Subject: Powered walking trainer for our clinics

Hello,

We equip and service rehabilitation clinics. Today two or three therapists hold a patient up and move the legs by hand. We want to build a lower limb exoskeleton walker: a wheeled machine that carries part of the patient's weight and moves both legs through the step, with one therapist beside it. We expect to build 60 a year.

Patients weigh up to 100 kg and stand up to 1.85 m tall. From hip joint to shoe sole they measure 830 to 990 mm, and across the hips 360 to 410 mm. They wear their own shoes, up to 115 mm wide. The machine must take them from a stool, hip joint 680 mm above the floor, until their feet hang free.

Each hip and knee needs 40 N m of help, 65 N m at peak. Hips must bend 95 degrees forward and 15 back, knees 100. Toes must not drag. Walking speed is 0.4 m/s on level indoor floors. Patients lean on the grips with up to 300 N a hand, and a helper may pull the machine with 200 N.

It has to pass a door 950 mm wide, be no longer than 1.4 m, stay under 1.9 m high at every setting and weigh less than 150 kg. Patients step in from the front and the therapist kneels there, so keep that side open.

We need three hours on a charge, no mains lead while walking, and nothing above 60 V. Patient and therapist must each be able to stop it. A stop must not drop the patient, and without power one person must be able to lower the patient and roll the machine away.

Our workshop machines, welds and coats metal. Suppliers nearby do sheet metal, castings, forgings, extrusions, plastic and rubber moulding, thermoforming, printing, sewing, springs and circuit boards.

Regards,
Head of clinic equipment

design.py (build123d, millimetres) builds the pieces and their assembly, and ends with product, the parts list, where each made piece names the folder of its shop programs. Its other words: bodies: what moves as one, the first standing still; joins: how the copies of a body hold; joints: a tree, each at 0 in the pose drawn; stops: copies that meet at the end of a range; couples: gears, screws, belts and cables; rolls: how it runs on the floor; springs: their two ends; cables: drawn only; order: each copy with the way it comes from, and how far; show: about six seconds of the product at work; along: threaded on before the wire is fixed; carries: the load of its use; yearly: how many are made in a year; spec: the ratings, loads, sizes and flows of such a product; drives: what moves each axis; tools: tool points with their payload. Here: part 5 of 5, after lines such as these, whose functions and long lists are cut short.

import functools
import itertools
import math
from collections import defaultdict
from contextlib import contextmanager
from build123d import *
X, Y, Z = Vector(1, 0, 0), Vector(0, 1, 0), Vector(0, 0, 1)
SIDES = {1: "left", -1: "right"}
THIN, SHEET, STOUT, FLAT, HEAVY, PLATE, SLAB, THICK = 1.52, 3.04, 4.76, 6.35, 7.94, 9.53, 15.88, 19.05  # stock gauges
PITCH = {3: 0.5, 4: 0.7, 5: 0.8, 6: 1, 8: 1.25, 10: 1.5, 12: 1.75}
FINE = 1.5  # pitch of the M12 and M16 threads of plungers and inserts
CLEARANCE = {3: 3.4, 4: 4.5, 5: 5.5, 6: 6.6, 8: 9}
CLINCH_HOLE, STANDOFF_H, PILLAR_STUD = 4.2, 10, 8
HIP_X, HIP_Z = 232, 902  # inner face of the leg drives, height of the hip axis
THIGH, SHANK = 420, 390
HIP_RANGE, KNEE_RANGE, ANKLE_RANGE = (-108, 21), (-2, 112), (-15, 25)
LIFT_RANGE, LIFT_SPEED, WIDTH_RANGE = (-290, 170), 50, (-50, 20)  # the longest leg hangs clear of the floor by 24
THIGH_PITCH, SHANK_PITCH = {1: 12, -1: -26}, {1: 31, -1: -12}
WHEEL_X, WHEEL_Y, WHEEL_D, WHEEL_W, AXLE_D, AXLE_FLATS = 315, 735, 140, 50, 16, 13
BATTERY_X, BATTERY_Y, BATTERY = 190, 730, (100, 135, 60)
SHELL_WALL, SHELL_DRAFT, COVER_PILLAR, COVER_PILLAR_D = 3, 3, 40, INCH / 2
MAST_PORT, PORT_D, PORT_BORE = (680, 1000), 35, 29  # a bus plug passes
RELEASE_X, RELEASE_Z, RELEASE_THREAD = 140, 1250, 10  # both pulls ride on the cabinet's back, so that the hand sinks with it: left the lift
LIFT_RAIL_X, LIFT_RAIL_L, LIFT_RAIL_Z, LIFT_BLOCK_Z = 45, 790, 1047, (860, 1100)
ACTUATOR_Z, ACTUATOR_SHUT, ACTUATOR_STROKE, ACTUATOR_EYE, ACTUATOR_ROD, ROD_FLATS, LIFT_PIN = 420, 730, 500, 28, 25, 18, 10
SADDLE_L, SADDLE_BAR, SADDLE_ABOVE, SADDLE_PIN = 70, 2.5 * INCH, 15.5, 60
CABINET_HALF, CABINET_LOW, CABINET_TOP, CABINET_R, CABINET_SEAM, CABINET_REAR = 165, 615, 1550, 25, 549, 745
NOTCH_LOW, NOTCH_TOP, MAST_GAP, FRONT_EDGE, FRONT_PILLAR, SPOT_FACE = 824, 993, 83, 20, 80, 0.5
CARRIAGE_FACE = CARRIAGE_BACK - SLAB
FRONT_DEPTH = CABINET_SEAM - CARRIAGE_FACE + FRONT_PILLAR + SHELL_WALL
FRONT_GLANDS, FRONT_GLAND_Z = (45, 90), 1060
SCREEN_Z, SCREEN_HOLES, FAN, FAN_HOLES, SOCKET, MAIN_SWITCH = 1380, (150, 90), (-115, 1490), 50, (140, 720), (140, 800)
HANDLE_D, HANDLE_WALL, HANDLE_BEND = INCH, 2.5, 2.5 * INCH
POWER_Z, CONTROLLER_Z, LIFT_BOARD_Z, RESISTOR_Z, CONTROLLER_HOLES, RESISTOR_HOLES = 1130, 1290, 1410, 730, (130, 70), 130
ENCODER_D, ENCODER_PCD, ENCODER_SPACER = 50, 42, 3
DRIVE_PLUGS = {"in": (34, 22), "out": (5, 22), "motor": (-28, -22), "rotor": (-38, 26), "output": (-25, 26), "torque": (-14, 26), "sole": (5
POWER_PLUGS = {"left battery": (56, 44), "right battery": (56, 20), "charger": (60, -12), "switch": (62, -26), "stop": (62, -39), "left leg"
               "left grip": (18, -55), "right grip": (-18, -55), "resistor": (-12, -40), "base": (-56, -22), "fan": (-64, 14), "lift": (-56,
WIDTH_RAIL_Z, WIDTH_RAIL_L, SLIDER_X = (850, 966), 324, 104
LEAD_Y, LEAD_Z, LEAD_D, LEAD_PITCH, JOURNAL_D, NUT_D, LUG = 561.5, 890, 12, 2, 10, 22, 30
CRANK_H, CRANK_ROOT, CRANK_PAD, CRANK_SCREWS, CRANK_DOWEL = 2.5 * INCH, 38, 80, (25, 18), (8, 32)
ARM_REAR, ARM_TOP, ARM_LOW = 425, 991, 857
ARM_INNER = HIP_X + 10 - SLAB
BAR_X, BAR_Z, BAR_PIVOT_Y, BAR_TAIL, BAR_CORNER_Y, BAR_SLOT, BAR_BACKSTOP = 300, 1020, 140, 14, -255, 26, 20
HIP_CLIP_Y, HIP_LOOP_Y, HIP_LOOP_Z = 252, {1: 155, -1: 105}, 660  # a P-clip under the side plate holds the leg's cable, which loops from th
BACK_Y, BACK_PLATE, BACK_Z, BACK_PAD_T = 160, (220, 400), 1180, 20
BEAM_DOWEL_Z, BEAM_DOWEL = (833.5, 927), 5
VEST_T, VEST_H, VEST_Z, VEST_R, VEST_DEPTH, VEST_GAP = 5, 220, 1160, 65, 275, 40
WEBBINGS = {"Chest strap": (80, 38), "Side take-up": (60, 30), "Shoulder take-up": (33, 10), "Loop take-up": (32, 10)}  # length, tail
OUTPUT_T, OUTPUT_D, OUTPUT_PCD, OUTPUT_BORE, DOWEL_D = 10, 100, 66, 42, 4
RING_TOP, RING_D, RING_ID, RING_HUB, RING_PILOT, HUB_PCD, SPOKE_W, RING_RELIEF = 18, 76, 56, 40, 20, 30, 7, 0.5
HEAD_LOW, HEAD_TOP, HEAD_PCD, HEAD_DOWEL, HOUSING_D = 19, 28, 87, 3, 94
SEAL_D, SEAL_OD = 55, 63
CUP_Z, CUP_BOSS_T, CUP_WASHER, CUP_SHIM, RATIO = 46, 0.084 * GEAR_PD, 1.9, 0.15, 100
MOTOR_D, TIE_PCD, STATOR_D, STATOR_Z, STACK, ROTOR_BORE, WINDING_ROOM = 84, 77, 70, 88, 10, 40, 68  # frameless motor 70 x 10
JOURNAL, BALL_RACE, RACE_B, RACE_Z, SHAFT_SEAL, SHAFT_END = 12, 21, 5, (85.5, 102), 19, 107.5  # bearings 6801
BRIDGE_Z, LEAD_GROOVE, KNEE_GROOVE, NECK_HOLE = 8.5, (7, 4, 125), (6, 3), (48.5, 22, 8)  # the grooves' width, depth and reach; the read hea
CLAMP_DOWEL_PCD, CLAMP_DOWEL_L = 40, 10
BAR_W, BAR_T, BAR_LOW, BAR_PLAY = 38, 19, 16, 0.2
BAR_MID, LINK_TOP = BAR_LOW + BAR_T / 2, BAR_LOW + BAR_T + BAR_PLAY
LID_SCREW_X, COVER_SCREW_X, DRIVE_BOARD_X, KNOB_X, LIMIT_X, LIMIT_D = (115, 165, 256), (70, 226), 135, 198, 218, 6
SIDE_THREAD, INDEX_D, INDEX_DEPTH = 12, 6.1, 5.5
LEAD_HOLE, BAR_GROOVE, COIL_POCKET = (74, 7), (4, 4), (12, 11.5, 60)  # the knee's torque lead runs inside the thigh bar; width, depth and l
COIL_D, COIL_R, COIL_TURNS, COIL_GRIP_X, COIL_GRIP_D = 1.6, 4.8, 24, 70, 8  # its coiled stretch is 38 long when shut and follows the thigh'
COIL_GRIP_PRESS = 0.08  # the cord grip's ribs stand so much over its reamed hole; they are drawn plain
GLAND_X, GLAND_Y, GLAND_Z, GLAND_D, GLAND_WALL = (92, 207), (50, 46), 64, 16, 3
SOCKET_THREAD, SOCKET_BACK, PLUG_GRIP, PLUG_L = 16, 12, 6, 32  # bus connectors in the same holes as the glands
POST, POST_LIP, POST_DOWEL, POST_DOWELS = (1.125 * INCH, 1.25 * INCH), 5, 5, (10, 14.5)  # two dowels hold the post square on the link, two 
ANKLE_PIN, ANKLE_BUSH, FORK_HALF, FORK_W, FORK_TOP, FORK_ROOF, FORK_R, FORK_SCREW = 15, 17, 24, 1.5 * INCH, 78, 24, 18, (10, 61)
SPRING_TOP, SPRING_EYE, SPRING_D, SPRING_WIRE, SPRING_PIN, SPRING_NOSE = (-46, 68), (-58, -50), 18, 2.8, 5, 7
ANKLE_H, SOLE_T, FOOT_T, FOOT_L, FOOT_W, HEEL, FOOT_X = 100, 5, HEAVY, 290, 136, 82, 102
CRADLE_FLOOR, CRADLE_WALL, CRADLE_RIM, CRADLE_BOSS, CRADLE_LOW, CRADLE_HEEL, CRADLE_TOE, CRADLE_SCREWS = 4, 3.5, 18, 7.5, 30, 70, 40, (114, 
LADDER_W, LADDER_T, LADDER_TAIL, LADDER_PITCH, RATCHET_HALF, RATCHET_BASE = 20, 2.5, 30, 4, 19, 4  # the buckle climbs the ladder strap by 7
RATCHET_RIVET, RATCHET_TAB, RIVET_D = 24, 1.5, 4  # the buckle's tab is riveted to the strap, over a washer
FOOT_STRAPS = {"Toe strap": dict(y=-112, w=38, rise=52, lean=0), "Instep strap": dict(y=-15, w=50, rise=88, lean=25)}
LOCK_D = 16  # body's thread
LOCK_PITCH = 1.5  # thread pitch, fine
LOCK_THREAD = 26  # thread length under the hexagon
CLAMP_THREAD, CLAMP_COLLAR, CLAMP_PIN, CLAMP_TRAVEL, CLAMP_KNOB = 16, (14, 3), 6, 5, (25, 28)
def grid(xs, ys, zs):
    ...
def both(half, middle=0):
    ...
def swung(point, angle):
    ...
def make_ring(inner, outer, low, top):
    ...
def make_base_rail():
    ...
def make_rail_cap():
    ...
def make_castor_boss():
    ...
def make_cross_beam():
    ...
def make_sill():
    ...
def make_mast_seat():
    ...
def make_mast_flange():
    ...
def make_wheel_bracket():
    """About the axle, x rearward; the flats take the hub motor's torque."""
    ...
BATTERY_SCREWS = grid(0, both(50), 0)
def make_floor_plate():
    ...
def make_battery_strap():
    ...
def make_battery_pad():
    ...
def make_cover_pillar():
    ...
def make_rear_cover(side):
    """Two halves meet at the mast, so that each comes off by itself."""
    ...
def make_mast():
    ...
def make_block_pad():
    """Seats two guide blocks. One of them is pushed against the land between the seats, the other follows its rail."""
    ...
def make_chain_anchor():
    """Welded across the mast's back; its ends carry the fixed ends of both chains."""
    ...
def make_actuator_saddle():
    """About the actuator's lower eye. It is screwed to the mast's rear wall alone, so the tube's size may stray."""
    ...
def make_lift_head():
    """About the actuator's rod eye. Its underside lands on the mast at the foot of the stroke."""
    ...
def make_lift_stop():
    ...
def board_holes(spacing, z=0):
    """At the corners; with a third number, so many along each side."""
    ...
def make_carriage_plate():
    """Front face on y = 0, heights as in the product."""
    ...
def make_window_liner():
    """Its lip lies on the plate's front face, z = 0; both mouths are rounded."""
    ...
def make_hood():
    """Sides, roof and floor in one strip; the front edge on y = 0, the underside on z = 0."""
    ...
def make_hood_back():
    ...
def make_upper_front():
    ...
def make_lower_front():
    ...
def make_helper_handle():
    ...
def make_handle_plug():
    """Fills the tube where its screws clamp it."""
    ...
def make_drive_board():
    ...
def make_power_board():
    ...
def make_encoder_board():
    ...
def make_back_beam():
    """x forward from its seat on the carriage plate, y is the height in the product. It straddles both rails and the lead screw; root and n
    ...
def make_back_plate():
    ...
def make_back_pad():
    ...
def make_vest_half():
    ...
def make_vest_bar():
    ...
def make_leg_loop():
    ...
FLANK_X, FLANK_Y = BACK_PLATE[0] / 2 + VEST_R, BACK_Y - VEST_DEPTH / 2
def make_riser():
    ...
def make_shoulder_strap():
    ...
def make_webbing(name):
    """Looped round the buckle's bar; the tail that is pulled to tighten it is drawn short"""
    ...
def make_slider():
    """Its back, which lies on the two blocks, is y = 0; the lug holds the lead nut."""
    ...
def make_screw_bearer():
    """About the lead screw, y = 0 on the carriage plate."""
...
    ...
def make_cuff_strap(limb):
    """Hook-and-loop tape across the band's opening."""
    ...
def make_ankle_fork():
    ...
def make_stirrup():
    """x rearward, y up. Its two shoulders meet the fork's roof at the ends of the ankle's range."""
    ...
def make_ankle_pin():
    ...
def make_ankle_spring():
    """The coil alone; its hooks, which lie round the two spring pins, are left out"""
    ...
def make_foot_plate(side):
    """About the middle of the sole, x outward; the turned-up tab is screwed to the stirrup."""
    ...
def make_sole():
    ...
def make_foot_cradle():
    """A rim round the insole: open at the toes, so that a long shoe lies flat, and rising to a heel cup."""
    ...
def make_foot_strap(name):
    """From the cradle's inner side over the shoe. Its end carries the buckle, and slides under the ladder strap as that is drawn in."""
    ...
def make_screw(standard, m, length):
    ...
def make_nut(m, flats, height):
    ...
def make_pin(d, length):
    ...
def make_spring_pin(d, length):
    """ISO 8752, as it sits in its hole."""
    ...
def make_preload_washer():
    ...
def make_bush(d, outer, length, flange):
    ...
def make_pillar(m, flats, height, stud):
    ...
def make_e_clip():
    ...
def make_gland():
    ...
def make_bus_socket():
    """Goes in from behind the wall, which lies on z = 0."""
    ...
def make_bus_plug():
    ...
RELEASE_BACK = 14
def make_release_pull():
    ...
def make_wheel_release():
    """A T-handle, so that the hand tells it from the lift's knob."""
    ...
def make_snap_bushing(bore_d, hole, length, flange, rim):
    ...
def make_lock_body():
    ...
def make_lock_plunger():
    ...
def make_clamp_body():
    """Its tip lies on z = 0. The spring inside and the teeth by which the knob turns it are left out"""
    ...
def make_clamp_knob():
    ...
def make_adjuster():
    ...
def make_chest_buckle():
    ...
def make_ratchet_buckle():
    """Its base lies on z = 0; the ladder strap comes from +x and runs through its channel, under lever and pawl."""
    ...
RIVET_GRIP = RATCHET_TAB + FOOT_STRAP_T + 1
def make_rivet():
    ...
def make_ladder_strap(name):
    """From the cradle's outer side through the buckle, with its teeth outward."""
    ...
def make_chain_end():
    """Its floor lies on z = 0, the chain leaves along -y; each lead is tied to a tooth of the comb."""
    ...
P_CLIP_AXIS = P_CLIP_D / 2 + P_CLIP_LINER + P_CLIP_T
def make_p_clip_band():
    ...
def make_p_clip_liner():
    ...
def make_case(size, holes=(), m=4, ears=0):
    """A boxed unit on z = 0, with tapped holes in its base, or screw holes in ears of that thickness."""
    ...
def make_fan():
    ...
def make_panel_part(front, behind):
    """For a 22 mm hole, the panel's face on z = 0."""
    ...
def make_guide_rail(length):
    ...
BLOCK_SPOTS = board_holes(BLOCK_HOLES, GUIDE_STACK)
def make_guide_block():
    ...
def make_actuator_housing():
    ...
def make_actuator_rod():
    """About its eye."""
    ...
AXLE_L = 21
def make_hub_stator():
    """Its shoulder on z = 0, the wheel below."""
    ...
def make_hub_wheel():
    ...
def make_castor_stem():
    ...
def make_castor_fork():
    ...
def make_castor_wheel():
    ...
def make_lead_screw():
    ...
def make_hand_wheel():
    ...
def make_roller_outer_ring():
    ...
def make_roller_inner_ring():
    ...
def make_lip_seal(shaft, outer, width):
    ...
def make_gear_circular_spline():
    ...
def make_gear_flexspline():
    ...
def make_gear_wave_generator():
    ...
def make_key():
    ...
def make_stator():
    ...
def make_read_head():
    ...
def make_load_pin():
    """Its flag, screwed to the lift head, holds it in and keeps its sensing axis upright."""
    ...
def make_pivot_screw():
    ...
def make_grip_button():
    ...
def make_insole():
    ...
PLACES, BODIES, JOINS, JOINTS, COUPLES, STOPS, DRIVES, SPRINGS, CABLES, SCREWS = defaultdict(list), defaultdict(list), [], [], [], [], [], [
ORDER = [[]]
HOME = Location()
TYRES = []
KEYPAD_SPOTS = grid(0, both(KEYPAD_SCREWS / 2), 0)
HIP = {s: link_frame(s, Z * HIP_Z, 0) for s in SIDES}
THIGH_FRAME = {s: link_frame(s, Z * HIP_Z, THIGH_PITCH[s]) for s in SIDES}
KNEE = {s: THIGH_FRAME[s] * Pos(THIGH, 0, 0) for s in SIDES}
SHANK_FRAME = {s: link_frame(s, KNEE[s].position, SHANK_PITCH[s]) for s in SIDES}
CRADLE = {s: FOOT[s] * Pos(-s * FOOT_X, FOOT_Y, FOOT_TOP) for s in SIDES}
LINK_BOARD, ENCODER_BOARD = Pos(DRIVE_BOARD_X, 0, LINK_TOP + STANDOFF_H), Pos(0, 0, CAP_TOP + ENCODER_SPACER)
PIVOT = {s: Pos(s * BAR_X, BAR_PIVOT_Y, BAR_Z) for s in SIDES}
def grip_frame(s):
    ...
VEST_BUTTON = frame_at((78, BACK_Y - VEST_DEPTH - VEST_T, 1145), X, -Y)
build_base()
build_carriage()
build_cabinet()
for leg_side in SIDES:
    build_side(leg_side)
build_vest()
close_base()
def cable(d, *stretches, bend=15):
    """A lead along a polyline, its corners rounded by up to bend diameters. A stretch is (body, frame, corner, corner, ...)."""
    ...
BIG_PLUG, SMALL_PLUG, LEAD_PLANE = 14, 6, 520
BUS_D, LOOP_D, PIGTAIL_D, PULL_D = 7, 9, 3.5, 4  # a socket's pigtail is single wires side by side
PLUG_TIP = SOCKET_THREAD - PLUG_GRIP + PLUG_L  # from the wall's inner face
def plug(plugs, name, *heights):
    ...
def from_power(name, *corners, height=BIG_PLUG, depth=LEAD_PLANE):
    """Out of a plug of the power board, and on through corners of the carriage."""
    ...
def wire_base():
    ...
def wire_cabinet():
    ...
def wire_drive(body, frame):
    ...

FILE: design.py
def wire_side(s):
    side = SIDES[s]
    arm, thigh, shank, handlebar = (f"{side} {name}" for name in ("hip arm", "thigh", "shank", "handlebar"))

    def at_plug(body, frame, k, out):
        return body, frame, *grid(GLAND_X[k], [s * (GLAND_Y[k] - GLAND_WALL + PLUG_TIP + d) for d in (out, 0)], GLAND_Z)

    def pigtail(body, frame, k, name):
        """It arches to the farther header, which leaves length enough to plug it in with the cover held off."""
        (x, y), back = DRIVE_PLUGS[name], GLAND_Y[k] - GLAND_WALL - SOCKET_BACK
        cable(PIGTAIL_D, (body, frame, (GLAND_X[k], s * back, GLAND_Z), (GLAND_X[k], s * 8, GLAND_Z), (GLAND_X[k] + 25 - 50 * k, -s * 12, 84 - 6 * k)),
              (body, frame * LINK_BOARD, *grid(x, (-12, y) if s > 0 else y, 40 - 6 * k), (x, y, BIG_PLUG)))

    def outward(stretch):
        return *stretch[:2], *stretch[:1:-1]

    def world(body, *corners):
        return body, HOME, *[(s * x, y, z) for x, y, z in corners]

    trunk, thin, front = *FRONT_GLANDS, CABINET_SEAM - FRONT_DEPTH
    wall = front + SHELL_WALL
    cable(PIGTAIL_D, from_power(f"{side} leg", (s * trunk, 530, FRONT_GLAND_Z), (s * trunk, wall + SOCKET_BACK, FRONT_GLAND_Z), depth=534))
    clipped = grid((150, ARM_INNER, ARM_INNER + SLAB, 310), HIP_CLIP_Y, ARM_LOW - P_CLIP_AXIS)
    cable(LOOP_D, world("carriage", *grid(trunk, (wall - PLUG_TIP, front - 130), FRONT_GLAND_Z)), world(arm, (70, HIP_CLIP_Y + 30, 880), *clipped, (325, HIP_CLIP_Y + 10, HIP_LOOP_Z)),
          world(thigh, (320, HIP_LOOP_Y[s], HIP_LOOP_Z)), at_plug(thigh, THIGH_FRAME[s], 0, 50))
    cable(LOOP_D, outward(at_plug(thigh, THIGH_FRAME[s], 1, 60)), (thigh, THIGH_FRAME[s], (330, s * 300, 110)), (shank, SHANK_FRAME[s], (60, s * 230, 100)), at_plug(shank, SHANK_FRAME[s], 0, 40))
    for lead in ((thigh, THIGH_FRAME[s], 0, "in"), (thigh, THIGH_FRAME[s], 1, "out"), (shank, SHANK_FRAME[s], 0, "in")):
        pigtail(*lead)
    x, y = DRIVE_PLUGS["sole"]
    cable(4, (shank, SHANK_FRAME[s] * LINK_BOARD, (x, y, SMALL_PLUG)),
          (shank, SHANK_FRAME[s], (DRIVE_BOARD_X + x, y, GLAND_Z), *grid(GLAND_X[1], (y + s * 14, *[s * (GLAND_Y[1] + d) for d in (-10, 25, 50)]), GLAND_Z), (350, s * 125, 40)),
          (f"{side} foot", CRADLE[s], (s * 40, FOOT_L / 2 + 45, 40), (0, FOOT_L / 2 + 20, 10), (0, FOOT_L / 2 - CRADLE_WALL - 4, 10), (0, FOOT_L / 2 - 30, CRADLE_FLOOR + 1)))
    wire_drive(thigh, THIGH_FRAME[s])
    wire_drive(shank, SHANK_FRAME[s])
    bed, top, axis = KNEE_GROOVE[1] / 2, BAR_LOW + BAR_T - BAR_GROOVE[1] / 2, LINK_TOP - (COIL_POCKET[1] + BAR_PLAY) / 2
    start, count = THIGH + COIL_END - 2 * COIL_R, 4 * COIL_TURNS - 2
    coil = [Vector(start + (COIL_GRIP_X - start) * k / count, 0, axis) + Vector(0, *swung((-COIL_R, COIL_R), 90 * k)) for k in range(count + 1)]
    cable(COIL_D, (f"{thigh} bar", KNEE[s], (0, 0, BRIDGE_Z), (0, 0, bed), *grid(-LEAD_HOLE[0], 0, (bed, top)), (COIL_END, 0, top)), (thigh, THIGH_FRAME[s], *coil, (COIL_GRIP_X, COIL_R, 75)),
          (thigh, THIGH_FRAME[s] * LINK_BOARD, *plug(DRIVE_PLUGS, "torque", 30, SMALL_PLUG)), bend=3.2)
    groove, low = OUTPUT_T - SLAB + LEAD_GROOVE[1] / 2, CONTROLLER_Z - 46
    cable(2.5, (arm, HIP[s], (0, 0, BRIDGE_Z), (0, 0, groove), (0, s * 116, groove), (0, s * 135, -14)), world(arm, (210, 300, 980)),
          world("carriage", *grid(thin + 2, (front - 60, front - 25, front + 8, LEAD_PLANE), FRONT_GLAND_Z), (82, 505, 1200), (40, 557, low - 22), (40, 557, low)))
    tail, corner, _ = bar_path(s)
    top, bend = grip_frame(s) * Pos(0, 0, BUTTON_Z - 18), (grip_frame(s).position - PIVOT[s].position - corner).normalized() * 25
    cable(3, (handlebar, top, (0, 0, 0)), (handlebar, PIVOT[s], corner + bend, corner + Y * 25, (0, -30, -7), (0, tail.Y + 2, -7)),
          world(arm, (BAR_X, BAR_PIVOT_Y + 38, BAR_Z - 7), (BAR_X, BAR_PIVOT_Y + 38, ARM_TOP - 45), (BAR_X, BAR_PIVOT_Y + 80, ARM_TOP - 45), (BAR_X - 10, 250, ARM_TOP - 8), (280, 345, ARM_TOP - 8), (200, 390, 1030)),
          world("carriage", *grid(thin - 2, (front - 60, front - 25, front + 8), FRONT_GLAND_Z)),
          outward(from_power(f"{side} grip", (s * (thin - 2), LEAD_PLANE, FRONT_GLAND_Z), height=SMALL_PLUG)))
    cable(3, world(arm, (BAR_X, BAR_PIVOT_Y + LOCK_SWITCH_Y + LOCK_SWITCH[1] / 2, BAR_Z + HOLDER_TOP + 8), (BAR_X - 15, 335, 1050), (210, 360, 1045)),
          world("carriage", *grid(thin, (front - 60, front - 25, front + 8, LEAD_PLANE), FRONT_GLAND_Z - 3.2), (88, 505, 1200), (52, 557, low - 22), (52, 557, low)))
    if s > 0:  # the vest's button: round the vest's left flank and in by the left gland
        x, z = POWER_PLUGS["left grip"]
        cable(3, ("carriage", VEST_BUTTON, (0, 0, BUTTON_SEAT - 18), (0, 0, BUTTON_LEAD)),
              ("carriage", HOME, *grid(FLANK_X + VEST_T + BUTTON_LEAD, (BACK_Y - VEST_DEPTH - VEST_T - BUTTON_LEAD, 120), VEST_BUTTON.position.Z),
               *grid(thin, (front - 60, front - 25, front + 8, LEAD_PLANE), FRONT_GLAND_Z + 3.2), *grid(x, (LEAD_PLANE, CARRIAGE_FACE - STANDOFF_H - SMALL_PLUG), POWER_Z + z + 3.2)))


wire_base()
wire_cabinet()
for leg_side in SIDES:
    wire_side(leg_side)


# ---------------------------------------------------------------- what each piece is

def made(material, finish, *names, **more):
    return {name: {"folder": name.lower().replace(" ", "_").replace("-", "_"), "material": material, "finish": finish, **more} for name in names}


def thread(male, d, a, b, pitch=None):
    return {"male": male, "d": d, "pitch": pitch or PITCH[d], "from": list(a), "to": list(b)}


def sockets(points, d, inward):
    return [thread(False, d, p, p + inward) for p in points]


def bought(name, material, finish, grams, threads=None):
    return {"bought": name, "material": material, "finish": finish, "grams": grams, **({"threads": threads} if threads else {})}


def pair(name):
    return [f"{side.capitalize()} {name}" for side in SIDES.values()]


def pillar_threads(m, height, stud):
    return [thread(True, m, (0, 0, 0), (0, 0, -stud)), thread(False, m, (0, 0, height), (0, 0, height - stud - 1))]


WHITE, GREY, BLACK = "#ebe8e0 paint", "#6c6d72 paint", "black paint"
STEEL, AL6061, AL5052, AL7075 = "mild steel S235", "aluminium 6061-T6", "aluminium 5052-H32", "aluminium 7075-T6"
REDUCER, MOTOR = "strain wave reducer, cup component set 20, 100 to 1, 40 N m", "frameless torque motor 70 x 10, bore 40, 0.75 N m, 0.08 N m/A, 24 V winding, 2500 rpm"
ROLLER_BEARING, OUTPUT_ENCODER = "crossed roller bearing 50 x 80 x 13, split outer ring, 20.9 kN", "absolute magnetic ring encoder 79 x 76, 16 bit, SSI, 5 V"
ACTUATOR = ("electric linear actuator with ball screw, 24 V 200 W, 3000 N, 50 mm/s, stroke 500, open-collector Hall sensors, absolute position output 0.5 to 4.5 V, "
            "two adjustable limit switches, power-off brake with hand release, lowering brake, safety nut")
HUB_MOTOR = "geared hub motor wheel 140 x 50, 24 V 110 W, 15 N m, open-collector Hall sensors, power-off brake with hand release"
BAR_LOCK, LENGTH_LOCK = "index plunger M16x1.5, pin 10, travel 8, no rest position", "clamping index plunger M12x1.5, pin 6, travel 5"
P_CLIP = "P-clip 9 mm, band 12 wide, rubber-lined steel, M5"
CASTOR, LEAD_SCREW = "swivel castor 60 x 24, stem M12 x 20, 100 kg", "lead screw Tr12x2, right and left hand, with two bronze nuts"
LIFT_GUIDE, WIDTH_GUIDE = (f"profile rail 20 with two carriages, {length} long" for length in (LIFT_RAIL_L, WIDTH_RAIL_L))
PANEL_THREAD = [thread(True, 22, (0, 0, 0), (0, 0, -12), 1.5)]

PIECES = {
    **made(STEEL, WHITE, "Base rail", "Rail cap", "Castor boss", "Cross beam", "Sill", "Mast seat", "Wheel bracket", "Floor plate", "Cover pillar", "Mast", "Mast flange", "Block pad", "Chain anchor"),
    **made(STEEL, "zinc steel", "Battery strap"),
    **made("structural steel S355", "#2b2b2e paint", "Helper handle", *pair("handlebar"), "Lock sector"),
    **made("ABS", "#ebe8e0 plastic", *pair("rear cover"), "Upper front", "Lower front"),
    **made(AL5052, WHITE, "Hood", "Hood back"),
    **made(AL5052, BLACK, "Back plate", "Vest bar", *pair("foot plate")),
    **made(AL5052, "aluminium", "Link lid"),
    **made(AL6061, WHITE, *pair("bar holder")),
    **made(AL6061, "aluminium", "Actuator saddle", "Lift head", "Lift stop", "Carriage plate", "Back beam", "Slider", "Screw bearer", "Crank", *pair("side plate"), "Link", "Thigh bar", "Shank bar",
           *pair("knee bracket"), "Thigh cuff post", "Shank cuff post", "Cuff disc", "Cuff arm", "Ankle fork", "Handle plug", "Magnet holder"),
    **made(AL7075, "aluminium", "Gear housing", "Motor flange", "Motor housing", "End cap", "Torque ring", "Stirrup"),
    **made("alloy steel 42CrMo4", "steel", "Output hub", "Hub clamp", "Rotor shaft"),
    **made("stainless steel 304", "stainless steel", "Cup washer"),
    **made("stainless steel 420", "stainless steel", "Ankle pin"),
    **made("spring steel", "blackened steel", "Ankle spring"),
    **made("resin", WHITE, *pair("outer cover")),
    **made("PA12", WHITE, "Grip ball"),
    **made("PA12", "red plastic", "Button cup"),
    **made("PA12", GREY, *pair("thigh inner cover"), *pair("shank inner cover")),
    **made("PA12", "black plastic", "Bezel", "Thigh cuff shell", "Shank cuff shell", "Foot cradle", "Window liner"),
    **made("acrylic", "#ffb4a8 plastic", "Cap lens", "Strip lens"),
    **made("rubber", "#303033 rubber", "Sole", "Grip sleeve"),
    **made("rubber PU", "#303033 rubber", "Stop buffer"),
    **made("foam", "black foam", "Back pad", "Hip pad", "Battery pad"),
    **made("fabric", "black fabric", "Vest half", "Shoulder strap", "Leg loop", "Riser", "Thigh cuff band", "Shank cuff band"),
    **made("fabric", "dark grey fabric", *WEBBINGS, "Thigh cuff strap", "Shank cuff strap", *FOOT_STRAPS),
    **made("FR4", "green", "Drive board", "Encoder board", "Power board"),
    **{name: {"bought": f"{standard} M{m}x{length}"} for name, (standard, m, length) in SCREWS.items()},
    **{name: {"bought": size} for name, size in {
        "Clinch standoff": "STANDOFF M3x10", "Insert M4": "INSERT M4x6", "Insert M5": "INSERT M5x7", "Lock nut M6": "ISO7040 M6", "Ankle clip": "DIN6799 12",
        "Rotor bearing inner": "BEARING 6801", "Rotor bearing outer": "BEARING 6801", "Actuator pin": "ISO2338 10x60", "Arm dowel": "ISO2338 8x24",
        "Output dowel": "ISO2338 4x14", "Head dowel": "ISO2338 3x14", "Post dowel": "ISO2338 5x14", "Beam dowel": "ISO2338 5x14", "Clamp dowel": "ISO2338 4x10", "Pull nut": "ISO4035 M10",
        "Buckle rivet": f"RIVET {RIVET_D}x{RIVET_GRIP}", "Washer M8": "ISO7089 M8"}.items()},
    "Wheel pin": bought("slotted spring pin ISO 8752 4 x 20, heavy duty, 11.24 kN", "spring steel", "oiled spring steel", 1.2),
    "Upper spring pin": bought("slotted spring pin ISO 8752 5 x 36, heavy duty, 17.54 kN", "spring steel", "oiled spring steel", 3.3),
    "Lower spring pin": bought("slotted spring pin ISO 8752 5 x 18, heavy duty, 17.54 kN", "spring steel", "oiled spring steel", 1.7),
    "Preload washer": bought("wave spring washer for bearing 6801, 20.6 x 17.8 x 0.3, 70 N", "spring steel", "bright steel", 0.2) | {"flexible": True},
    "Friction shim": bought("diamond-coated friction shim for cup set 20, 32 x 16 x 0.15", "spring steel", "grey steel", 0.6),
    "Castor stem": bought(CASTOR, "steel", "zinc steel", 45, [thread(True, 12, (0, 0, 0), (0, 0, 20))]),
    "Castor fork": bought(CASTOR, "steel", WHITE, 130),
    "Castor wheel": bought(CASTOR, "polyurethane", "#77797c plastic", 80),
    "Hub motor stator": bought(HUB_MOTOR, "steel and copper", "steel", 1700, [thread(True, 16, (0, 0, 0), (0, 0, AXLE_L), 1.5)]),
    "Hub motor wheel": bought(HUB_MOTOR, "aluminium and polyurethane", "black rubber", 1400),
    "Axle nut": {"bought": "ISO4035 M16x1.5"},
    "Battery pack": bought("lithium-ion battery pack 25.2 V 14 Ah, with protection board, thermistor and 40 A fuse", "cells in ABS", "#24456e plastic", 1950, sockets(BATTERY_SCREWS, 5, Z * 10)),
    "Front pillar": bought("hexagon standoff M4 x 80, male and female", "steel", "zinc steel", 26, pillar_threads(4, FRONT_PILLAR, PILLAR_STUD)),
    "Board pillar": bought("hexagon standoff M3 x 10, male and female", "brass", "nickel", 2, pillar_threads(3, STANDOFF_H, 6)),
    "Board spacer": bought("nylon spacer 3.2 x 6 x 3", "PA6", "white plastic", 0.1),
    "Lift rail": bought(LIFT_GUIDE, "bearing steel", "ground steel", 1750),
    "Lift block": bought(LIFT_GUIDE, "bearing steel", "ground steel", 300, sockets(BLOCK_SPOTS, 5, -Z * 6)),
    "Width rail": bought(WIDTH_GUIDE, "bearing steel", "ground steel", 720),
    "Width block": bought(WIDTH_GUIDE, "bearing steel", "ground steel", 300, sockets(BLOCK_SPOTS, 5, -Z * 6)),
    "Actuator housing": bought(ACTUATOR, "aluminium and zinc", "aluminium", 2900),
    "Actuator rod": bought(ACTUATOR, "stainless steel", "chrome", 1280),
    "Load pin": bought("load pin 10 mm, 5 kN, with keeper flag and amplifier", "stainless steel", "stainless steel", 70),
    "Release pull": bought("brake release pull with red knob and Bowden cable, bulkhead M10", "steel and PA6", "red plastic", 40, [thread(True, RELEASE_THREAD, (0, 0, 0), (0, 0, -RELEASE_BACK))]),
    "Wheel release": bought("brake release pull with black T-handle and two Bowden cables, bulkhead M10", "steel and PA6", "black plastic", 45, [thread(True, RELEASE_THREAD, (0, 0, 0), (0, 0, -RELEASE_BACK))]),
    "Chain end": bought("energy chain 15 x 30 inside, bend radius 60, 460 long, with two end brackets and strain-relief combs", "PA6-GF30", "black plastic", 8),
    "Cable clip": bought(P_CLIP, "zinc steel", "zinc steel", 5.2),
    "Clip liner": bought(P_CLIP, "rubber", "black rubber", 1.0) | {"flexible": True},
    "Cord grip": bought("ribbed strain-relief bushing for an 8 mm hole, cord 1.6", "PA6", "black plastic", 0.3),
    "Lead screw": bought(LEAD_SCREW, "steel", "steel", 300),
    "Lead nut": bought(LEAD_SCREW, "bronze", "bronze", 56),
    "Screw bush": bought("polymer flanged bush 10 x 12 x 15", "polymer", "grey plastic", 1),
    "Hand wheel": bought("spoked hand wheel 80 with handle, bore 10", "PA6-GF30", "black plastic", 90),
    "Controller": bought("fanless motion controller 9 to 36 V 10 W, five CAN FD channels, wireless, nine-axis inertial sensor", "aluminium", "blackened steel", 450),
    "Brake resistor": bought("brake resistor 4.7 ohm 100 W, aluminium housed, with thermal cut-out 90 C, 1 NC", "aluminium", "aluminium", 220),
    "Touch screen": bought("touch screen 7 inch, 9 to 36 V 5 W, CAN", "glass and ABS", "black plastic", 520, sockets(board_holes(SCREEN_HOLES), 4, Z * 10)),
    "Fan": bought("fan 60 x 25, 12 V 1.5 W, with M4 inserts", "PBT", "black plastic", 60, sockets(board_holes((FAN_HOLES, FAN_HOLES)), 4, Z * 10)),
    "Lift keypad": bought("two-key pad, up and down, 24 V", "ABS", "grey plastic", 50, sockets(KEYPAD_SPOTS, 4, Z * 10)),
    "Stop button": bought("emergency stop button 22 mm, 40 mm head, twist release, 2 NC", "PA6", "red plastic", 56, PANEL_THREAD),
    "Charging socket": bought("panel socket 22 mm, 3 poles, 29.4 V 7 A", "zinc", "nickel", 30, PANEL_THREAD),
    "Main switch": bought("key switch 22 mm, off, on and sprung reset, 30 V 5 A", "PA6", "black plastic", 45, PANEL_THREAD),
    "Panel nut": bought("panel nut M22x1.5", "PA6", "grey plastic", 3, [thread(False, 22, (0, 0, 0), (0, 0, 5), 1.5)]),
    "Cable gland": bought("cable gland M16, nickel-plated brass", "brass", "nickel", 22, [thread(True, 16, (0, 0, 0), (0, 0, -8), 1.5)]),
    "Bus socket": bought("panel socket M16, rear-mounted, 2 poles of 30 A and 3 of 5 A, with pigtail", "brass", "nickel", 22, [thread(True, GLAND_D, (0, 0, 0), (0, 0, SOCKET_THREAD), FINE)]),
    "Bus plug": bought("cable plug M16, 2 poles of 30 A and 3 of 5 A", "brass", "nickel", 24, [thread(False, GLAND_D, (0, 0, 0), (0, 0, PLUG_GRIP), FINE)]),
    "Gland nut": bought("gland lock nut M16x1.5", "brass", "nickel", 5, [thread(False, 16, (0, 0, 0), (0, 0, 5), 1.5)]),
    "Output bearing inner": bought(ROLLER_BEARING, "bearing steel", "ground steel", 113),
    "Output bearing outer": bought(ROLLER_BEARING, "bearing steel", "ground steel", 157),
    "Circular spline": bought(REDUCER, "cast iron", "grey steel", 130),
    "Flexspline": bought(REDUCER, "alloy steel", "bright steel", 56),
    "Wave generator": bought(REDUCER, "bearing steel", "bright steel", 84),
    "Motor stator": bought(MOTOR, "silicon steel and copper", "copper", 195),
    "Motor rotor": bought(MOTOR, "steel ring with neodymium magnets", "nickel", 72),
    "Output seal": bought("lip seal 55 x 63 x 5, NBR", "rubber NBR", "black rubber", 7),
    "Rotor seal": bought("lip seal 12 x 19 x 3, NBR", "rubber NBR", "black rubber", 1),
    "Key": bought("parallel key A 3 x 3 x 10", "steel C45", "steel", 0.7),
    "End washer": bought("washer 3.4 x 12 x 1.5", "steel", "zinc steel", 1.2),
    "Encoder magnet": bought("sensor magnet 6 x 2.5, N35H, magnetised across its diameter", "neodymium", "nickel", 0.5),
    "Output encoder ring": bought(OUTPUT_ENCODER, "steel with a magnetised rim", "blackened steel", 16),
    "Output read head": bought(OUTPUT_ENCODER, "potted board", "black plastic", 2),
    "Gauge bridge": bought("strain gauge bridge with potted amplifier and socket, 5 V, 140 N m", "epoxy", "black plastic", 3),
    "Clamp body": bought(LENGTH_LOCK, "steel", "blackened steel", 14, [thread(True, SIDE_THREAD, (0, 0, CLAMP_THREAD), (0, 0, 0), FINE)]),
    "Clamp knob": bought(LENGTH_LOCK, "steel and PA6", "black plastic", 18),
    "Lock body": bought(BAR_LOCK, "steel", "blackened steel", 38, [thread(True, LOCK_D, (0, 0, -1), (0, 0, -LOCK_THREAD), LOCK_PITCH)]),
    "Lock plunger": bought(BAR_LOCK, "steel and PA6", "black plastic", 38),
    "Lock switch": bought("inductive block sensor 16 x 28 x 17 with feet, range 5, 10 to 30 V, PNP, normally open", "ABS", "black plastic", 20),
    "Thread insert": bought("steel thread bush M8, outside M12x1.5, 12 long", "steel", "zinc steel", 5,
                            [thread(True, SIDE_THREAD, (0, 0, 0), (0, 0, -12), FINE), thread(False, 8, (0, 0, 0), (0, 0, -12))]),
    "Ankle bush": bought("flanged composite bush 15 x 17 x 9, flange 23", "steel, bronze and PTFE", "grey steel", 4.8),
    "Sensing insole": bought("pressure-sensing insole, 5 V", "rubber", "black rubber", 60),
    "Chest buckle": bought("quick-release harness buckle 25 mm, 9 kN", "aluminium", "blackened steel", 24),
    "Strap adjuster": bought("ladder-lock adjuster for 25 mm webbing", "acetal", "black plastic", 4),
    **{f"{name} buckle": bought(f"rivet-on ratchet buckle with {LADDER_W} mm ladder strap, {name.lower()} size", "aluminium", "aluminium", 24) for name in FOOT_STRAPS},
    **{f"{name} ladder": bought(f"rivet-on ratchet buckle with {LADDER_W} mm ladder strap, {name.lower()} size", "TPU", "black plastic", 10) for name in FOOT_STRAPS},
    "Snap bushing": bought("snap bushing for a 35 mm hole, bore 29", "PA6", "black plastic", 3),
    "Tube liner": bought("snap bushing for a 20 mm tube, bore 17.5", "PA6", "black plastic", 0.6),
    "Large washer": bought("large or penny washer ISO7093 M5, 15 x 1, zinc steel", "steel", "zinc steel", 1.2),
    "Strap washer": bought("large or penny washer ISO7093 M4, 12 x 1, zinc steel", "steel", "zinc steel", 0.8),
    "Pivot screw": bought("shoulder screw 8 x 50, M6", "alloy steel", "blackened steel", 27, [thread(True, 6, (0, 0, -PIVOT_L), (0, 0, -PIVOT_L - 11))]),
    "Grip button": bought("push button 12 mm, 1 NC, 24 V", "stainless steel", "stainless steel", 9),
}


def placed(piece, shape):
    return [place * shape for place in PLACES[piece]]


def placed_screws(piece):
    return placed(piece, make_screw(*SCREWS[piece]))


if __name__ == "__main__":
    assembly = Compound(children=[
        *placed("Cross beam", make_cross_beam()),  # Cross beam
        *placed("Base rail", make_base_rail()),  # Base rail
        *placed("Castor boss", make_castor_boss()),  # Castor boss
        *placed("Wheel bracket", make_wheel_bracket()),  # Wheel bracket
        *placed("Sill", make_sill()),  # Sill
        *placed("Rail cap", make_rail_cap()),  # Rail cap
        *placed("Cover pillar", make_cover_pillar()),  # Cover pillar
        *placed("Mast seat", make_mast_seat()),  # Mast seat
        *placed("Floor plate", make_floor_plate()),  # Floor plate
        *placed("Castor stem", make_castor_stem()),  # Castor stem
        *placed("Castor fork", make_castor_fork()),  # Castor fork
        *placed("Castor wheel", make_castor_wheel()),  # Castor wheel
        *placed("Hub motor stator", make_hub_stator()),  # Hub motor stator
        *placed("Hub motor wheel", make_hub_wheel()),  # Hub motor wheel
        *placed("Axle nut", make_nut(AXLE_D, 24, 8)),  # Axle nut
        *placed("Battery pack", make_case(BATTERY, BATTERY_SCREWS, 5)),  # Battery pack
        *placed("Battery pad", make_battery_pad()),  # Battery pad
        *placed("Battery strap", make_battery_strap()),  # Battery strap
        *placed("Clinch standoff", make_ring(3, CLINCH_HOLE, 0, STANDOFF_H)),  # Clinch standoff
        *placed("Drive board", make_drive_board()),  # Drive board
        *placed("Mast flange", make_mast_flange()),  # Mast flange
        *placed("Mast", make_mast()),  # Mast
        *placed("Block pad", make_block_pad()),  # Block pad
        *placed("Chain anchor", make_chain_anchor()),  # Chain anchor
        *placed("Chain end", make_chain_end()),  # Chain end
        *placed("Wheel release", make_wheel_release()),  # Wheel release
        *placed("Release pull", make_release_pull()),  # Release pull
        *placed("Pull nut", make_nut(RELEASE_THREAD, 16, 5)),  # Pull nut
        *placed("Washer M8", make_ring(8.4, 16, 0, 1.6)),  # Washer M8
        *placed("Carriage plate", make_carriage_plate()),  # Carriage plate
        *placed("Window liner", make_window_liner()),  # Window liner
        *placed("Width rail", make_guide_rail(WIDTH_RAIL_L)),  # Width rail
        *placed("Width block", make_guide_block()),  # Width block
        *placed("Lead screw", make_lead_screw()),  # Lead screw
        *placed("Lead nut", make_ring(LEAD_D + 0.1, NUT_D - 0.05, -12, 12)),  # Lead nut
        *placed("Slider", make_slider()),  # Slider
        *placed("Crank", make_crank()),  # Crank
        *placed("Screw bearer", make_screw_bearer()),  # Screw bearer
        *placed("Screw bush", make_bush(JOURNAL_D, JOURNAL_D + 2, 15, 15)),  # Screw bush
        *placed("Back beam", make_back_beam()),  # Back beam
        *placed("Beam dowel", make_pin(BEAM_DOWEL, 14)),  # Beam dowel
        *placed("Lift rail", make_guide_rail(LIFT_RAIL_L)),  # Lift rail
        *placed("Lift block", make_guide_block()),  # Lift block
        *placed("Lift stop", make_lift_stop()),  # Lift stop
        *placed("Actuator saddle", make_actuator_saddle()),  # Actuator saddle
        *placed("Actuator housing", make_actuator_housing()),  # Actuator housing
        *placed("Actuator rod", make_actuator_rod()),  # Actuator rod
        *placed("Actuator pin", make_pin(LIFT_PIN, SADDLE_PIN)),  # Actuator pin
        *placed("Snap bushing", make_snap_bushing(PORT_BORE, PORT_D, 8, PORT_D + 4, 2)),  # Snap bushing
        *placed("Lift head", make_lift_head()),  # Lift head
        *placed("Load pin", make_load_pin()),  # Load pin
        *placed("Board pillar", make_pillar(3, 5.5, STANDOFF_H, 6)),  # Board pillar
        *placed("Power board", make_power_board()),  # Power board
        *placed("Controller", make_case((144, 92, 36), board_holes(CONTROLLER_HOLES), ears=2)),  # Controller
        *placed("Brake resistor", make_case((144, 40, 20), grid(both(RESISTOR_HOLES / 2), 0, 0), ears=2)),  # Brake resistor
        *placed("Hand wheel", make_hand_wheel()),  # Hand wheel
        *placed("Wheel pin", make_spring_pin(4, 20)),  # Wheel pin
        *placed("Helper handle", make_helper_handle()),  # Helper handle
        *placed("Handle plug", make_handle_plug()),  # Handle plug
        *placed("Hood", make_hood()),  # Hood
        *placed("Hood back", make_hood_back()),  # Hood back
        *placed("Touch screen", make_case((196, 128, 22), board_holes(SCREEN_HOLES))),  # Touch screen
        *placed("Fan", make_fan()),  # Fan
        *placed("Lift keypad", make_case((36, 76, 14), KEYPAD_SPOTS)),  # Lift keypad
        *placed("Stop button", make_panel_part([(29.5, 0), (29.5, 11), (20, 11), (20, 20), (40, 22), (40, 39, 5)], 47)),  # Stop button
        *placed("Panel nut", make_nut(22, 26, 5)),  # Panel nut
        *placed("Charging socket", make_panel_part([(27, 0), (27, 4, 1)], 22)),  # Charging socket
        *placed("Main switch", make_panel_part([(29.5, 0), (29.5, 11), (16, 11), (16, 20, 1)], 40)),  # Main switch
        *placed("Front pillar", make_pillar(4, 7, FRONT_PILLAR, PILLAR_STUD)),  # Front pillar
        *placed("Upper front", make_upper_front()),  # Upper front
        *placed("Cable gland", make_gland()),  # Cable gland
        *placed("Bus socket", make_bus_socket()),  # Bus socket
        *placed("Bus plug", make_bus_plug()),  # Bus plug
        *placed("Gland nut", make_nut(GLAND_D, 19, 5)),  # Gland nut
        *placed("Lower front", make_lower_front()),  # Lower front
        *placed("Left side plate", make_side_plate(1)),  # Left side plate
        *placed("Stop buffer", make_stop_buffer()),  # Stop buffer
        *placed("Arm dowel", make_pin(CRANK_DOWEL[0], 24)),  # Arm dowel
        *placed("Cable clip", make_p_clip_band()),  # Cable clip
        *placed("Clip liner", make_p_clip_liner()),  # Clip liner
        *placed("Left bar holder", make_bar_holder(1)),  # Left bar holder
        *placed("Gear housing", make_gear_housing()),  # Gear housing
        *placed("Output hub", make_output_hub()),  # Output hub
        *placed("Output bearing inner", make_roller_inner_ring()),  # Output bearing inner
        *placed("Output bearing outer", make_roller_outer_ring()),  # Output bearing outer
        *placed("Hub clamp", make_hub_clamp()),  # Hub clamp
        *placed("Clamp dowel", make_pin(DOWEL_D, CLAMP_DOWEL_L)),  # Clamp dowel
        *placed("Friction shim", make_cup_washer(CUP_SHIM)),  # Friction shim
        *placed("Flexspline", make_gear_flexspline()),  # Flexspline
        *placed("Cup washer", make_cup_washer()),  # Cup washer
        *placed("Link", make_link()),  # Link
        *placed("Output seal", make_lip_seal(SEAL_D, SEAL_OD, 5)),  # Output seal
        *placed("Head dowel", make_pin(HEAD_DOWEL, 14)),  # Head dowel
        *placed("Circular spline", make_gear_circular_spline()),  # Circular spline
        *placed("Motor flange", make_motor_flange()),  # Motor flange
        *placed("Rotor seal", make_lip_seal(JOURNAL, SHAFT_SEAL, 3)),  # Rotor seal
        *placed("Rotor bearing outer", make_ring(15.3, BALL_RACE, 0, RACE_B)),  # Rotor bearing outer
        *placed("Rotor bearing inner", make_ring(JOURNAL, 14.9, 0, RACE_B)),  # Rotor bearing inner
        *placed("Rotor shaft", make_rotor_shaft()),  # Rotor shaft
        *placed("Motor rotor", make_ring(ROTOR_BORE, 49.8, STATOR_Z - 2, ROTOR_TOP)),  # Motor rotor
        *placed("Key", make_key()),  # Key
        *placed("Magnet holder", make_magnet_holder()),  # Magnet holder
        *placed("Encoder magnet", make_pin(MAGNET_D, MAGNET_SEAT)),  # Encoder magnet
        *placed("Wave generator", make_gear_wave_generator()),  # Wave generator
        *placed("End washer", make_ring(CLEARANCE[3], 12, 0, 1.5)),  # End washer
        *placed("Motor housing", make_motor_housing()),  # Motor housing
        *placed("Motor stator", make_stator()),  # Motor stator
        *placed("Preload washer", make_preload_washer()),  # Preload washer
        *placed("End cap", make_end_cap()),  # End cap
        *placed("Board spacer", make_ring(3.2, 6, 0, ENCODER_SPACER)),  # Board spacer
        *placed("Encoder board", make_encoder_board()),  # Encoder board
        *placed("Torque ring", make_torque_ring()),  # Torque ring
        *placed("Output encoder ring", make_ring(RING_D + 0.05, RING_D + 3, OUTPUT_T + 2, RING_TOP)),  # Output encoder ring
        *placed("Gauge bridge", make_pin(RING_PILOT - 0.05, 5)),  # Gauge bridge
        *placed("Output dowel", make_pin(DOWEL_D, 14)),  # Output dowel
        *placed("Output read head", make_read_head()),  # Output read head
        *placed("Thigh bar", make_thigh_bar()),  # Thigh bar
        *placed("Link lid", make_link_lid()),  # Link lid
        *placed("Cord grip", make_snap_bushing(COIL_D, COIL_GRIP_D + COIL_GRIP_PRESS, SHEET, COIL_GRIP_D + 2, 2)),  # Cord grip
        *placed("Left outer cover", make_outer_cover(1)),  # Left outer cover
        *placed("Insert M4", make_ring(4, 5, -6, 0)),  # Insert M4

        *placed("Bezel", make_bezel()),  # Bezel
        *placed("Cap lens", make_cap_lens()),  # Cap lens
        *placed("Strip lens", make_strip_lens()),  # Strip lens
        *placed("Left thigh inner cover", make_inner_cover("thigh", 1)),  # Left thigh inner cover
        *placed("Clamp body", make_clamp_body()),  # Clamp body
        *placed("Clamp knob", make_clamp_knob()),  # Clamp knob
        *placed("Left knee bracket", make_knee_bracket(1)),  # Left knee bracket
        *placed("Thread insert", make_ring(8, SIDE_THREAD, -12, 0)),  # Thread insert
        *placed("Post dowel", make_pin(POST_DOWEL, 14)),  # Post dowel
        *placed("Thigh cuff post", make_cuff_post("thigh")),  # Thigh cuff post
        *placed("Thigh cuff shell", make_cuff_shell("thigh")),  # Thigh cuff shell
        *placed("Insert M5", make_ring(5, 6, -7, 0)),  # Insert M5
        *placed("Thigh cuff band", make_cuff_band("thigh")),  # Thigh cuff band
        *placed("Thigh cuff strap", make_cuff_strap("thigh")),  # Thigh cuff strap
        *placed("Cuff arm", make_cuff_arm()),  # Cuff arm
        *placed("Cuff disc", make_cuff_disc()),  # Cuff disc
        *placed("Shank bar", make_shank_bar()),  # Shank bar
        *placed("Left shank inner cover", make_inner_cover("shank", 1)),  # Left shank inner cover
        *placed("Shank cuff post", make_cuff_post("shank")),  # Shank cuff post
        *placed("Shank cuff shell", make_cuff_shell("shank")),  # Shank cuff shell
        *placed("Shank cuff band", make_cuff_band("shank")),  # Shank cuff band
        *placed("Shank cuff strap", make_cuff_strap("shank")),  # Shank cuff strap
        *placed("Ankle fork", make_ankle_fork()),  # Ankle fork
        *placed("Lock nut M6", make_nut(6, 10, 7)),  # Lock nut M6
        *placed("Upper spring pin", make_spring_pin(SPRING_PIN, 36)),  # Upper spring pin
        *placed("Stirrup", make_stirrup()),  # Stirrup
        *placed("Ankle bush", make_bush(ANKLE_PIN, ANKLE_BUSH, 9, 23)),  # Ankle bush
        *placed("Lower spring pin", make_spring_pin(SPRING_PIN, 18)),  # Lower spring pin
        *placed("Left foot plate", make_foot_plate(1)),  # Left foot plate
        *placed("Sole", make_sole()),  # Sole
        *placed("Sensing insole", make_insole()),  # Sensing insole
        *placed("Foot cradle", make_foot_cradle()),  # Foot cradle
        *placed("Toe strap", make_foot_strap("Toe strap")),  # Toe strap
        *placed("Strap washer", make_ring(4.3, 12, 0, 1)),  # Strap washer
        *placed("Toe strap buckle", make_ratchet_buckle()),  # Toe strap buckle
        *placed("Buckle rivet", make_rivet()),  # Buckle rivet
        *placed("Toe strap ladder", make_ladder_strap("Toe strap")),  # Toe strap ladder
        *placed("Instep strap", make_foot_strap("Instep strap")),  # Instep strap
        *placed("Instep strap buckle", make_ratchet_buckle()),  # Instep strap buckle
        *placed("Instep strap ladder", make_ladder_strap("Instep strap")),  # Instep strap ladder
        *placed("Ankle pin", make_ankle_pin()),  # Ankle pin
        *placed("Ankle clip", make_e_clip()),  # Ankle clip
        *placed("Ankle spring", make_ankle_spring()),  # Ankle spring
        *placed("Hip pad", make_hip_pad()),  # Hip pad
        *placed("Left handlebar", make_handlebar(1)),  # Left handlebar
        *placed("Lock sector", make_lock_sector()),  # Lock sector
        *placed("Tube liner", make_snap_bushing(17.5, HANDLE_D - 2 * HANDLE_WALL, 6, 24, 0.8)),  # Tube liner
        *placed("Grip sleeve", make_grip_sleeve()),  # Grip sleeve
        *placed("Grip ball", make_grip_ball()),  # Grip ball
        *placed("Grip button", make_grip_button()),  # Grip button
        *placed("Button cup", make_button_cup()),  # Button cup
        *placed("Pivot screw", make_pivot_screw()),  # Pivot screw
        *placed("Lock body", make_lock_body()),  # Lock body
        *placed("Lock plunger", make_lock_plunger()),  # Lock plunger
        *placed("Lock switch", make_case(LOCK_SWITCH, LOCK_SWITCH_SPOTS, 3, LOCK_SWITCH_FOOT)),  # Lock switch
        *placed("Right side plate", make_side_plate(-1)),  # Right side plate
        *placed("Right bar holder", make_bar_holder(-1)),  # Right bar holder
        *placed("Right outer cover", make_outer_cover(-1)),  # Right outer cover
        *placed("Right thigh inner cover", make_inner_cover("thigh", -1)),  # Right thigh inner cover
        *placed("Right knee bracket", make_knee_bracket(-1)),  # Right knee bracket
        *placed("Right shank inner cover", make_inner_cover("shank", -1)),  # Right shank inner cover
        *placed("Right foot plate", make_foot_plate(-1)),  # Right foot plate
        *placed("Right handlebar", make_handlebar(-1)),  # Right handlebar
        *placed("Back plate", make_back_plate()),  # Back plate
        *placed("Vest half", make_vest_half()),  # Vest half
        *placed("Vest bar", make_vest_bar()),  # Vest bar
        *placed("Riser", make_riser()),  # Riser
        *placed("Leg loop", make_leg_loop()),  # Leg loop
        *placed("Loop take-up", make_webbing("Loop take-up")),  # Loop take-up
        *placed("Shoulder strap", make_shoulder_strap()),  # Shoulder strap
        *placed("Large washer", make_ring(5.3, 15, 0, 1)),  # Large washer
        *placed("Chest buckle", make_chest_buckle()),  # Chest buckle
        *placed("Chest strap", make_webbing("Chest strap")),  # Chest strap
        *placed("Strap adjuster", make_adjuster()),  # Strap adjuster
        *placed("Side take-up", make_webbing("Side take-up")),  # Side take-up
        *placed("Shoulder take-up", make_webbing("Shoulder take-up")),  # Shoulder take-up
        *placed("Back pad", make_back_pad()),  # Back pad
        *placed("Left rear cover", make_rear_cover(1)),  # Left rear cover
        *placed("Right rear cover", make_rear_cover(-1)),  # Right rear cover
        *placed_screws("Countersunk screw M4x10"),  # Countersunk screw M4x10
        *placed_screws("Cap screw M3x6"),  # Cap screw M3x6
        *placed_screws("Cap screw M3x10"),  # Cap screw M3x10
        *placed_screws("Cap screw M3x12"),  # Cap screw M3x12
        *placed_screws("Cap screw M3x16"),  # Cap screw M3x16
        *placed_screws("Cap screw M3x40"),  # Cap screw M3x40
        *placed_screws("Cap screw M4x6"),  # Cap screw M4x6
        *placed_screws("Cap screw M4x12"),  # Cap screw M4x12
        *placed_screws("Cap screw M4x16"),  # Cap screw M4x16
        *placed_screws("Cap screw M4x40"),  # Cap screw M4x40
        *placed_screws("Cap screw M5x10"),  # Cap screw M5x10
        *placed_screws("Cap screw M5x12"),  # Cap screw M5x12
        *placed_screws("Cap screw M5x14"),  # Cap screw M5x14
        *placed_screws("Cap screw M5x16"),  # Cap screw M5x16
        *placed_screws("Cap screw M5x20"),  # Cap screw M5x20
        *placed_screws("Cap screw M5x25"),  # Cap screw M5x25
        *placed_screws("Cap screw M6x25"),  # Cap screw M6x25
        *placed_screws("Cap screw M6x30"),  # Cap screw M6x30
        *placed_screws("Cap screw M6x40"),  # Cap screw M6x40
        *placed_screws("Cap screw M6x50"),  # Cap screw M6x50
        *placed_screws("Cap screw M8x20"),  # Cap screw M8x20
        *placed_screws("Cap screw M8x25"),  # Cap screw M8x25
        *placed_screws("Cap screw M8x30"),  # Cap screw M8x30
        *placed_screws("Cap screw M8x35"),  # Cap screw M8x35
        *placed_screws("Cap screw M8x50"),  # Cap screw M8x50
        *placed_screws("Cap screw M8x85"),  # Cap screw M8x85
        *placed_screws("Cap screw M8x100"),  # Cap screw M8x100
        *placed_screws("Button screw M3x8"),  # Button screw M3x8
        *placed_screws("Button screw M4x8"),  # Button screw M4x8
        *placed_screws("Button screw M4x10"),  # Button screw M4x10
        *placed_screws("Button screw M5x10"),  # Button screw M5x10
        *placed_screws("Button screw M5x12"),  # Button screw M5x12
        *placed_screws("Button screw M5x16"),  # Button screw M5x16
        *placed_screws("Button screw M5x25"),  # Button screw M5x25
        *placed_screws("Button screw M6x12"),  # Button screw M6x12
        *placed_screws("Button screw M8x20"),  # Button screw M8x20
    ])

# A leg is (thigh pitch, knee bend, planted). A step is the planted leg and the swinging one, up to the next heel strike.
HEEL_STRIKE, TOE_OFF, STANDING, FLOOR_GAP = (-15, 6, True), (9, 6, True), (-4, 8, True), 3
STEP = [((-12, 7, True), (11, 10, False)), ((-9, 8, True), (8, 28, False)), (STANDING, (-10, 56, False)), ((1, 8, True), (-24, 42, False)), ((6, 6, True), (-22, 18, False)), (TOE_OFF, HEEL_STRIKE)]
POSES = [((11, 12, False), (-17, 8, False)), (TOE_OFF, HEEL_STRIKE), *[legs[::-1] for legs in STEP], *STEP, *[legs[::-1] for legs in STEP[:3]], ((-16, 34, False), STANDING), (STANDING, STANDING),
         *[((hip, 12 - hip, True),) * 2 for hip in (-12, -22, -31, -38, -44)]]


def leg_reach(hip, knee, planted):
    """How far the ankle is behind the hip axis, and the lowest point of the sole below it."""
    thigh, shank, foot = (math.radians(a) for a in (hip, hip + knee, 0 if planted else hip + knee + ANKLE_RANGE[0]))
    sole = ANKLE_H * math.cos(foot) + max((FOOT_L - HEEL) * math.sin(foot), -HEEL * math.sin(foot))
    return THIGH * math.sin(thigh) + SHANK * math.sin(shank), THIGH * math.cos(thigh) + SHANK * math.cos(shank) + sole


def show():
    moves, roll, lift = [], 0, 0
    for before, legs in zip([POSES[0], *POSES], POSES):
        roll += next((leg_reach(*new)[0] - leg_reach(*old)[0] for old, new in zip(before, legs) if old[2] and new[2]), 0)
        height = max(leg_reach(*leg)[1] for leg in legs) + FLOOR_GAP - HIP_Z
        move = {"roll": round(roll), "lift": round(height, 1)}
        for (s, side), (hip, knee, planted) in zip(SIDES.items(), legs):
            move |= {f"{side} hip": hip - THIGH_PITCH[s], f"{side} knee": knee - SHANK_PITCH[s] + THIGH_PITCH[s], f"{side} ankle": planted * (-ANKLE_RANGE[0] - hip - knee)}
        moves.append({"move": move, "seconds": math.ceil(20 * max(0.2, abs(height - lift) / LIFT_SPEED)) / 20, "steady": True})
        lift = height
    return moves


product = {
    "name": "Lower limb rehabilitation exoskeleton walker",
    "yearly": 60,
    "pieces": PIECES,
    "bodies": dict(BODIES),
    "joins": JOINS,
    "joints": JOINTS,
    "stops": STOPS,
    "couples": COUPLES,
    "springs": SPRINGS,
    "drives": DRIVES,
    "cables": CABLES,
    "rolls": {"along": [0, -1, 0], "wheels": TYRES},
    "tools": [{"on": "Back plate-1", "at": [0, 0, HIP_Z + 100], "payload_kg": 100}],
    "carries": [{"on": ["Leg loop-1", "Leg loop-2"], "newtons": 1000}],
    "order": ORDER[0],
    "show": show(),
    "spec": {"grams": 131000,
             "volts": 25.2, "watts": 160, "run_hours": 3,
             "loads": [*({"joint": f"{side} {name}", "newton_metres": 65} for side in SIDES.values() for name in ("hip", "knee")),
                       *({"on": f"Grip ball-{k}", "newtons": 300, "way": [0, 0, -1]} for k in (1, 2)), {"on": "Helper handle-1", "newtons": 200, "way": [0, -1, 0]},
                       {"on": "Back plate-1", "newtons": 1000, "way": [0, 0, -1]}]},
}
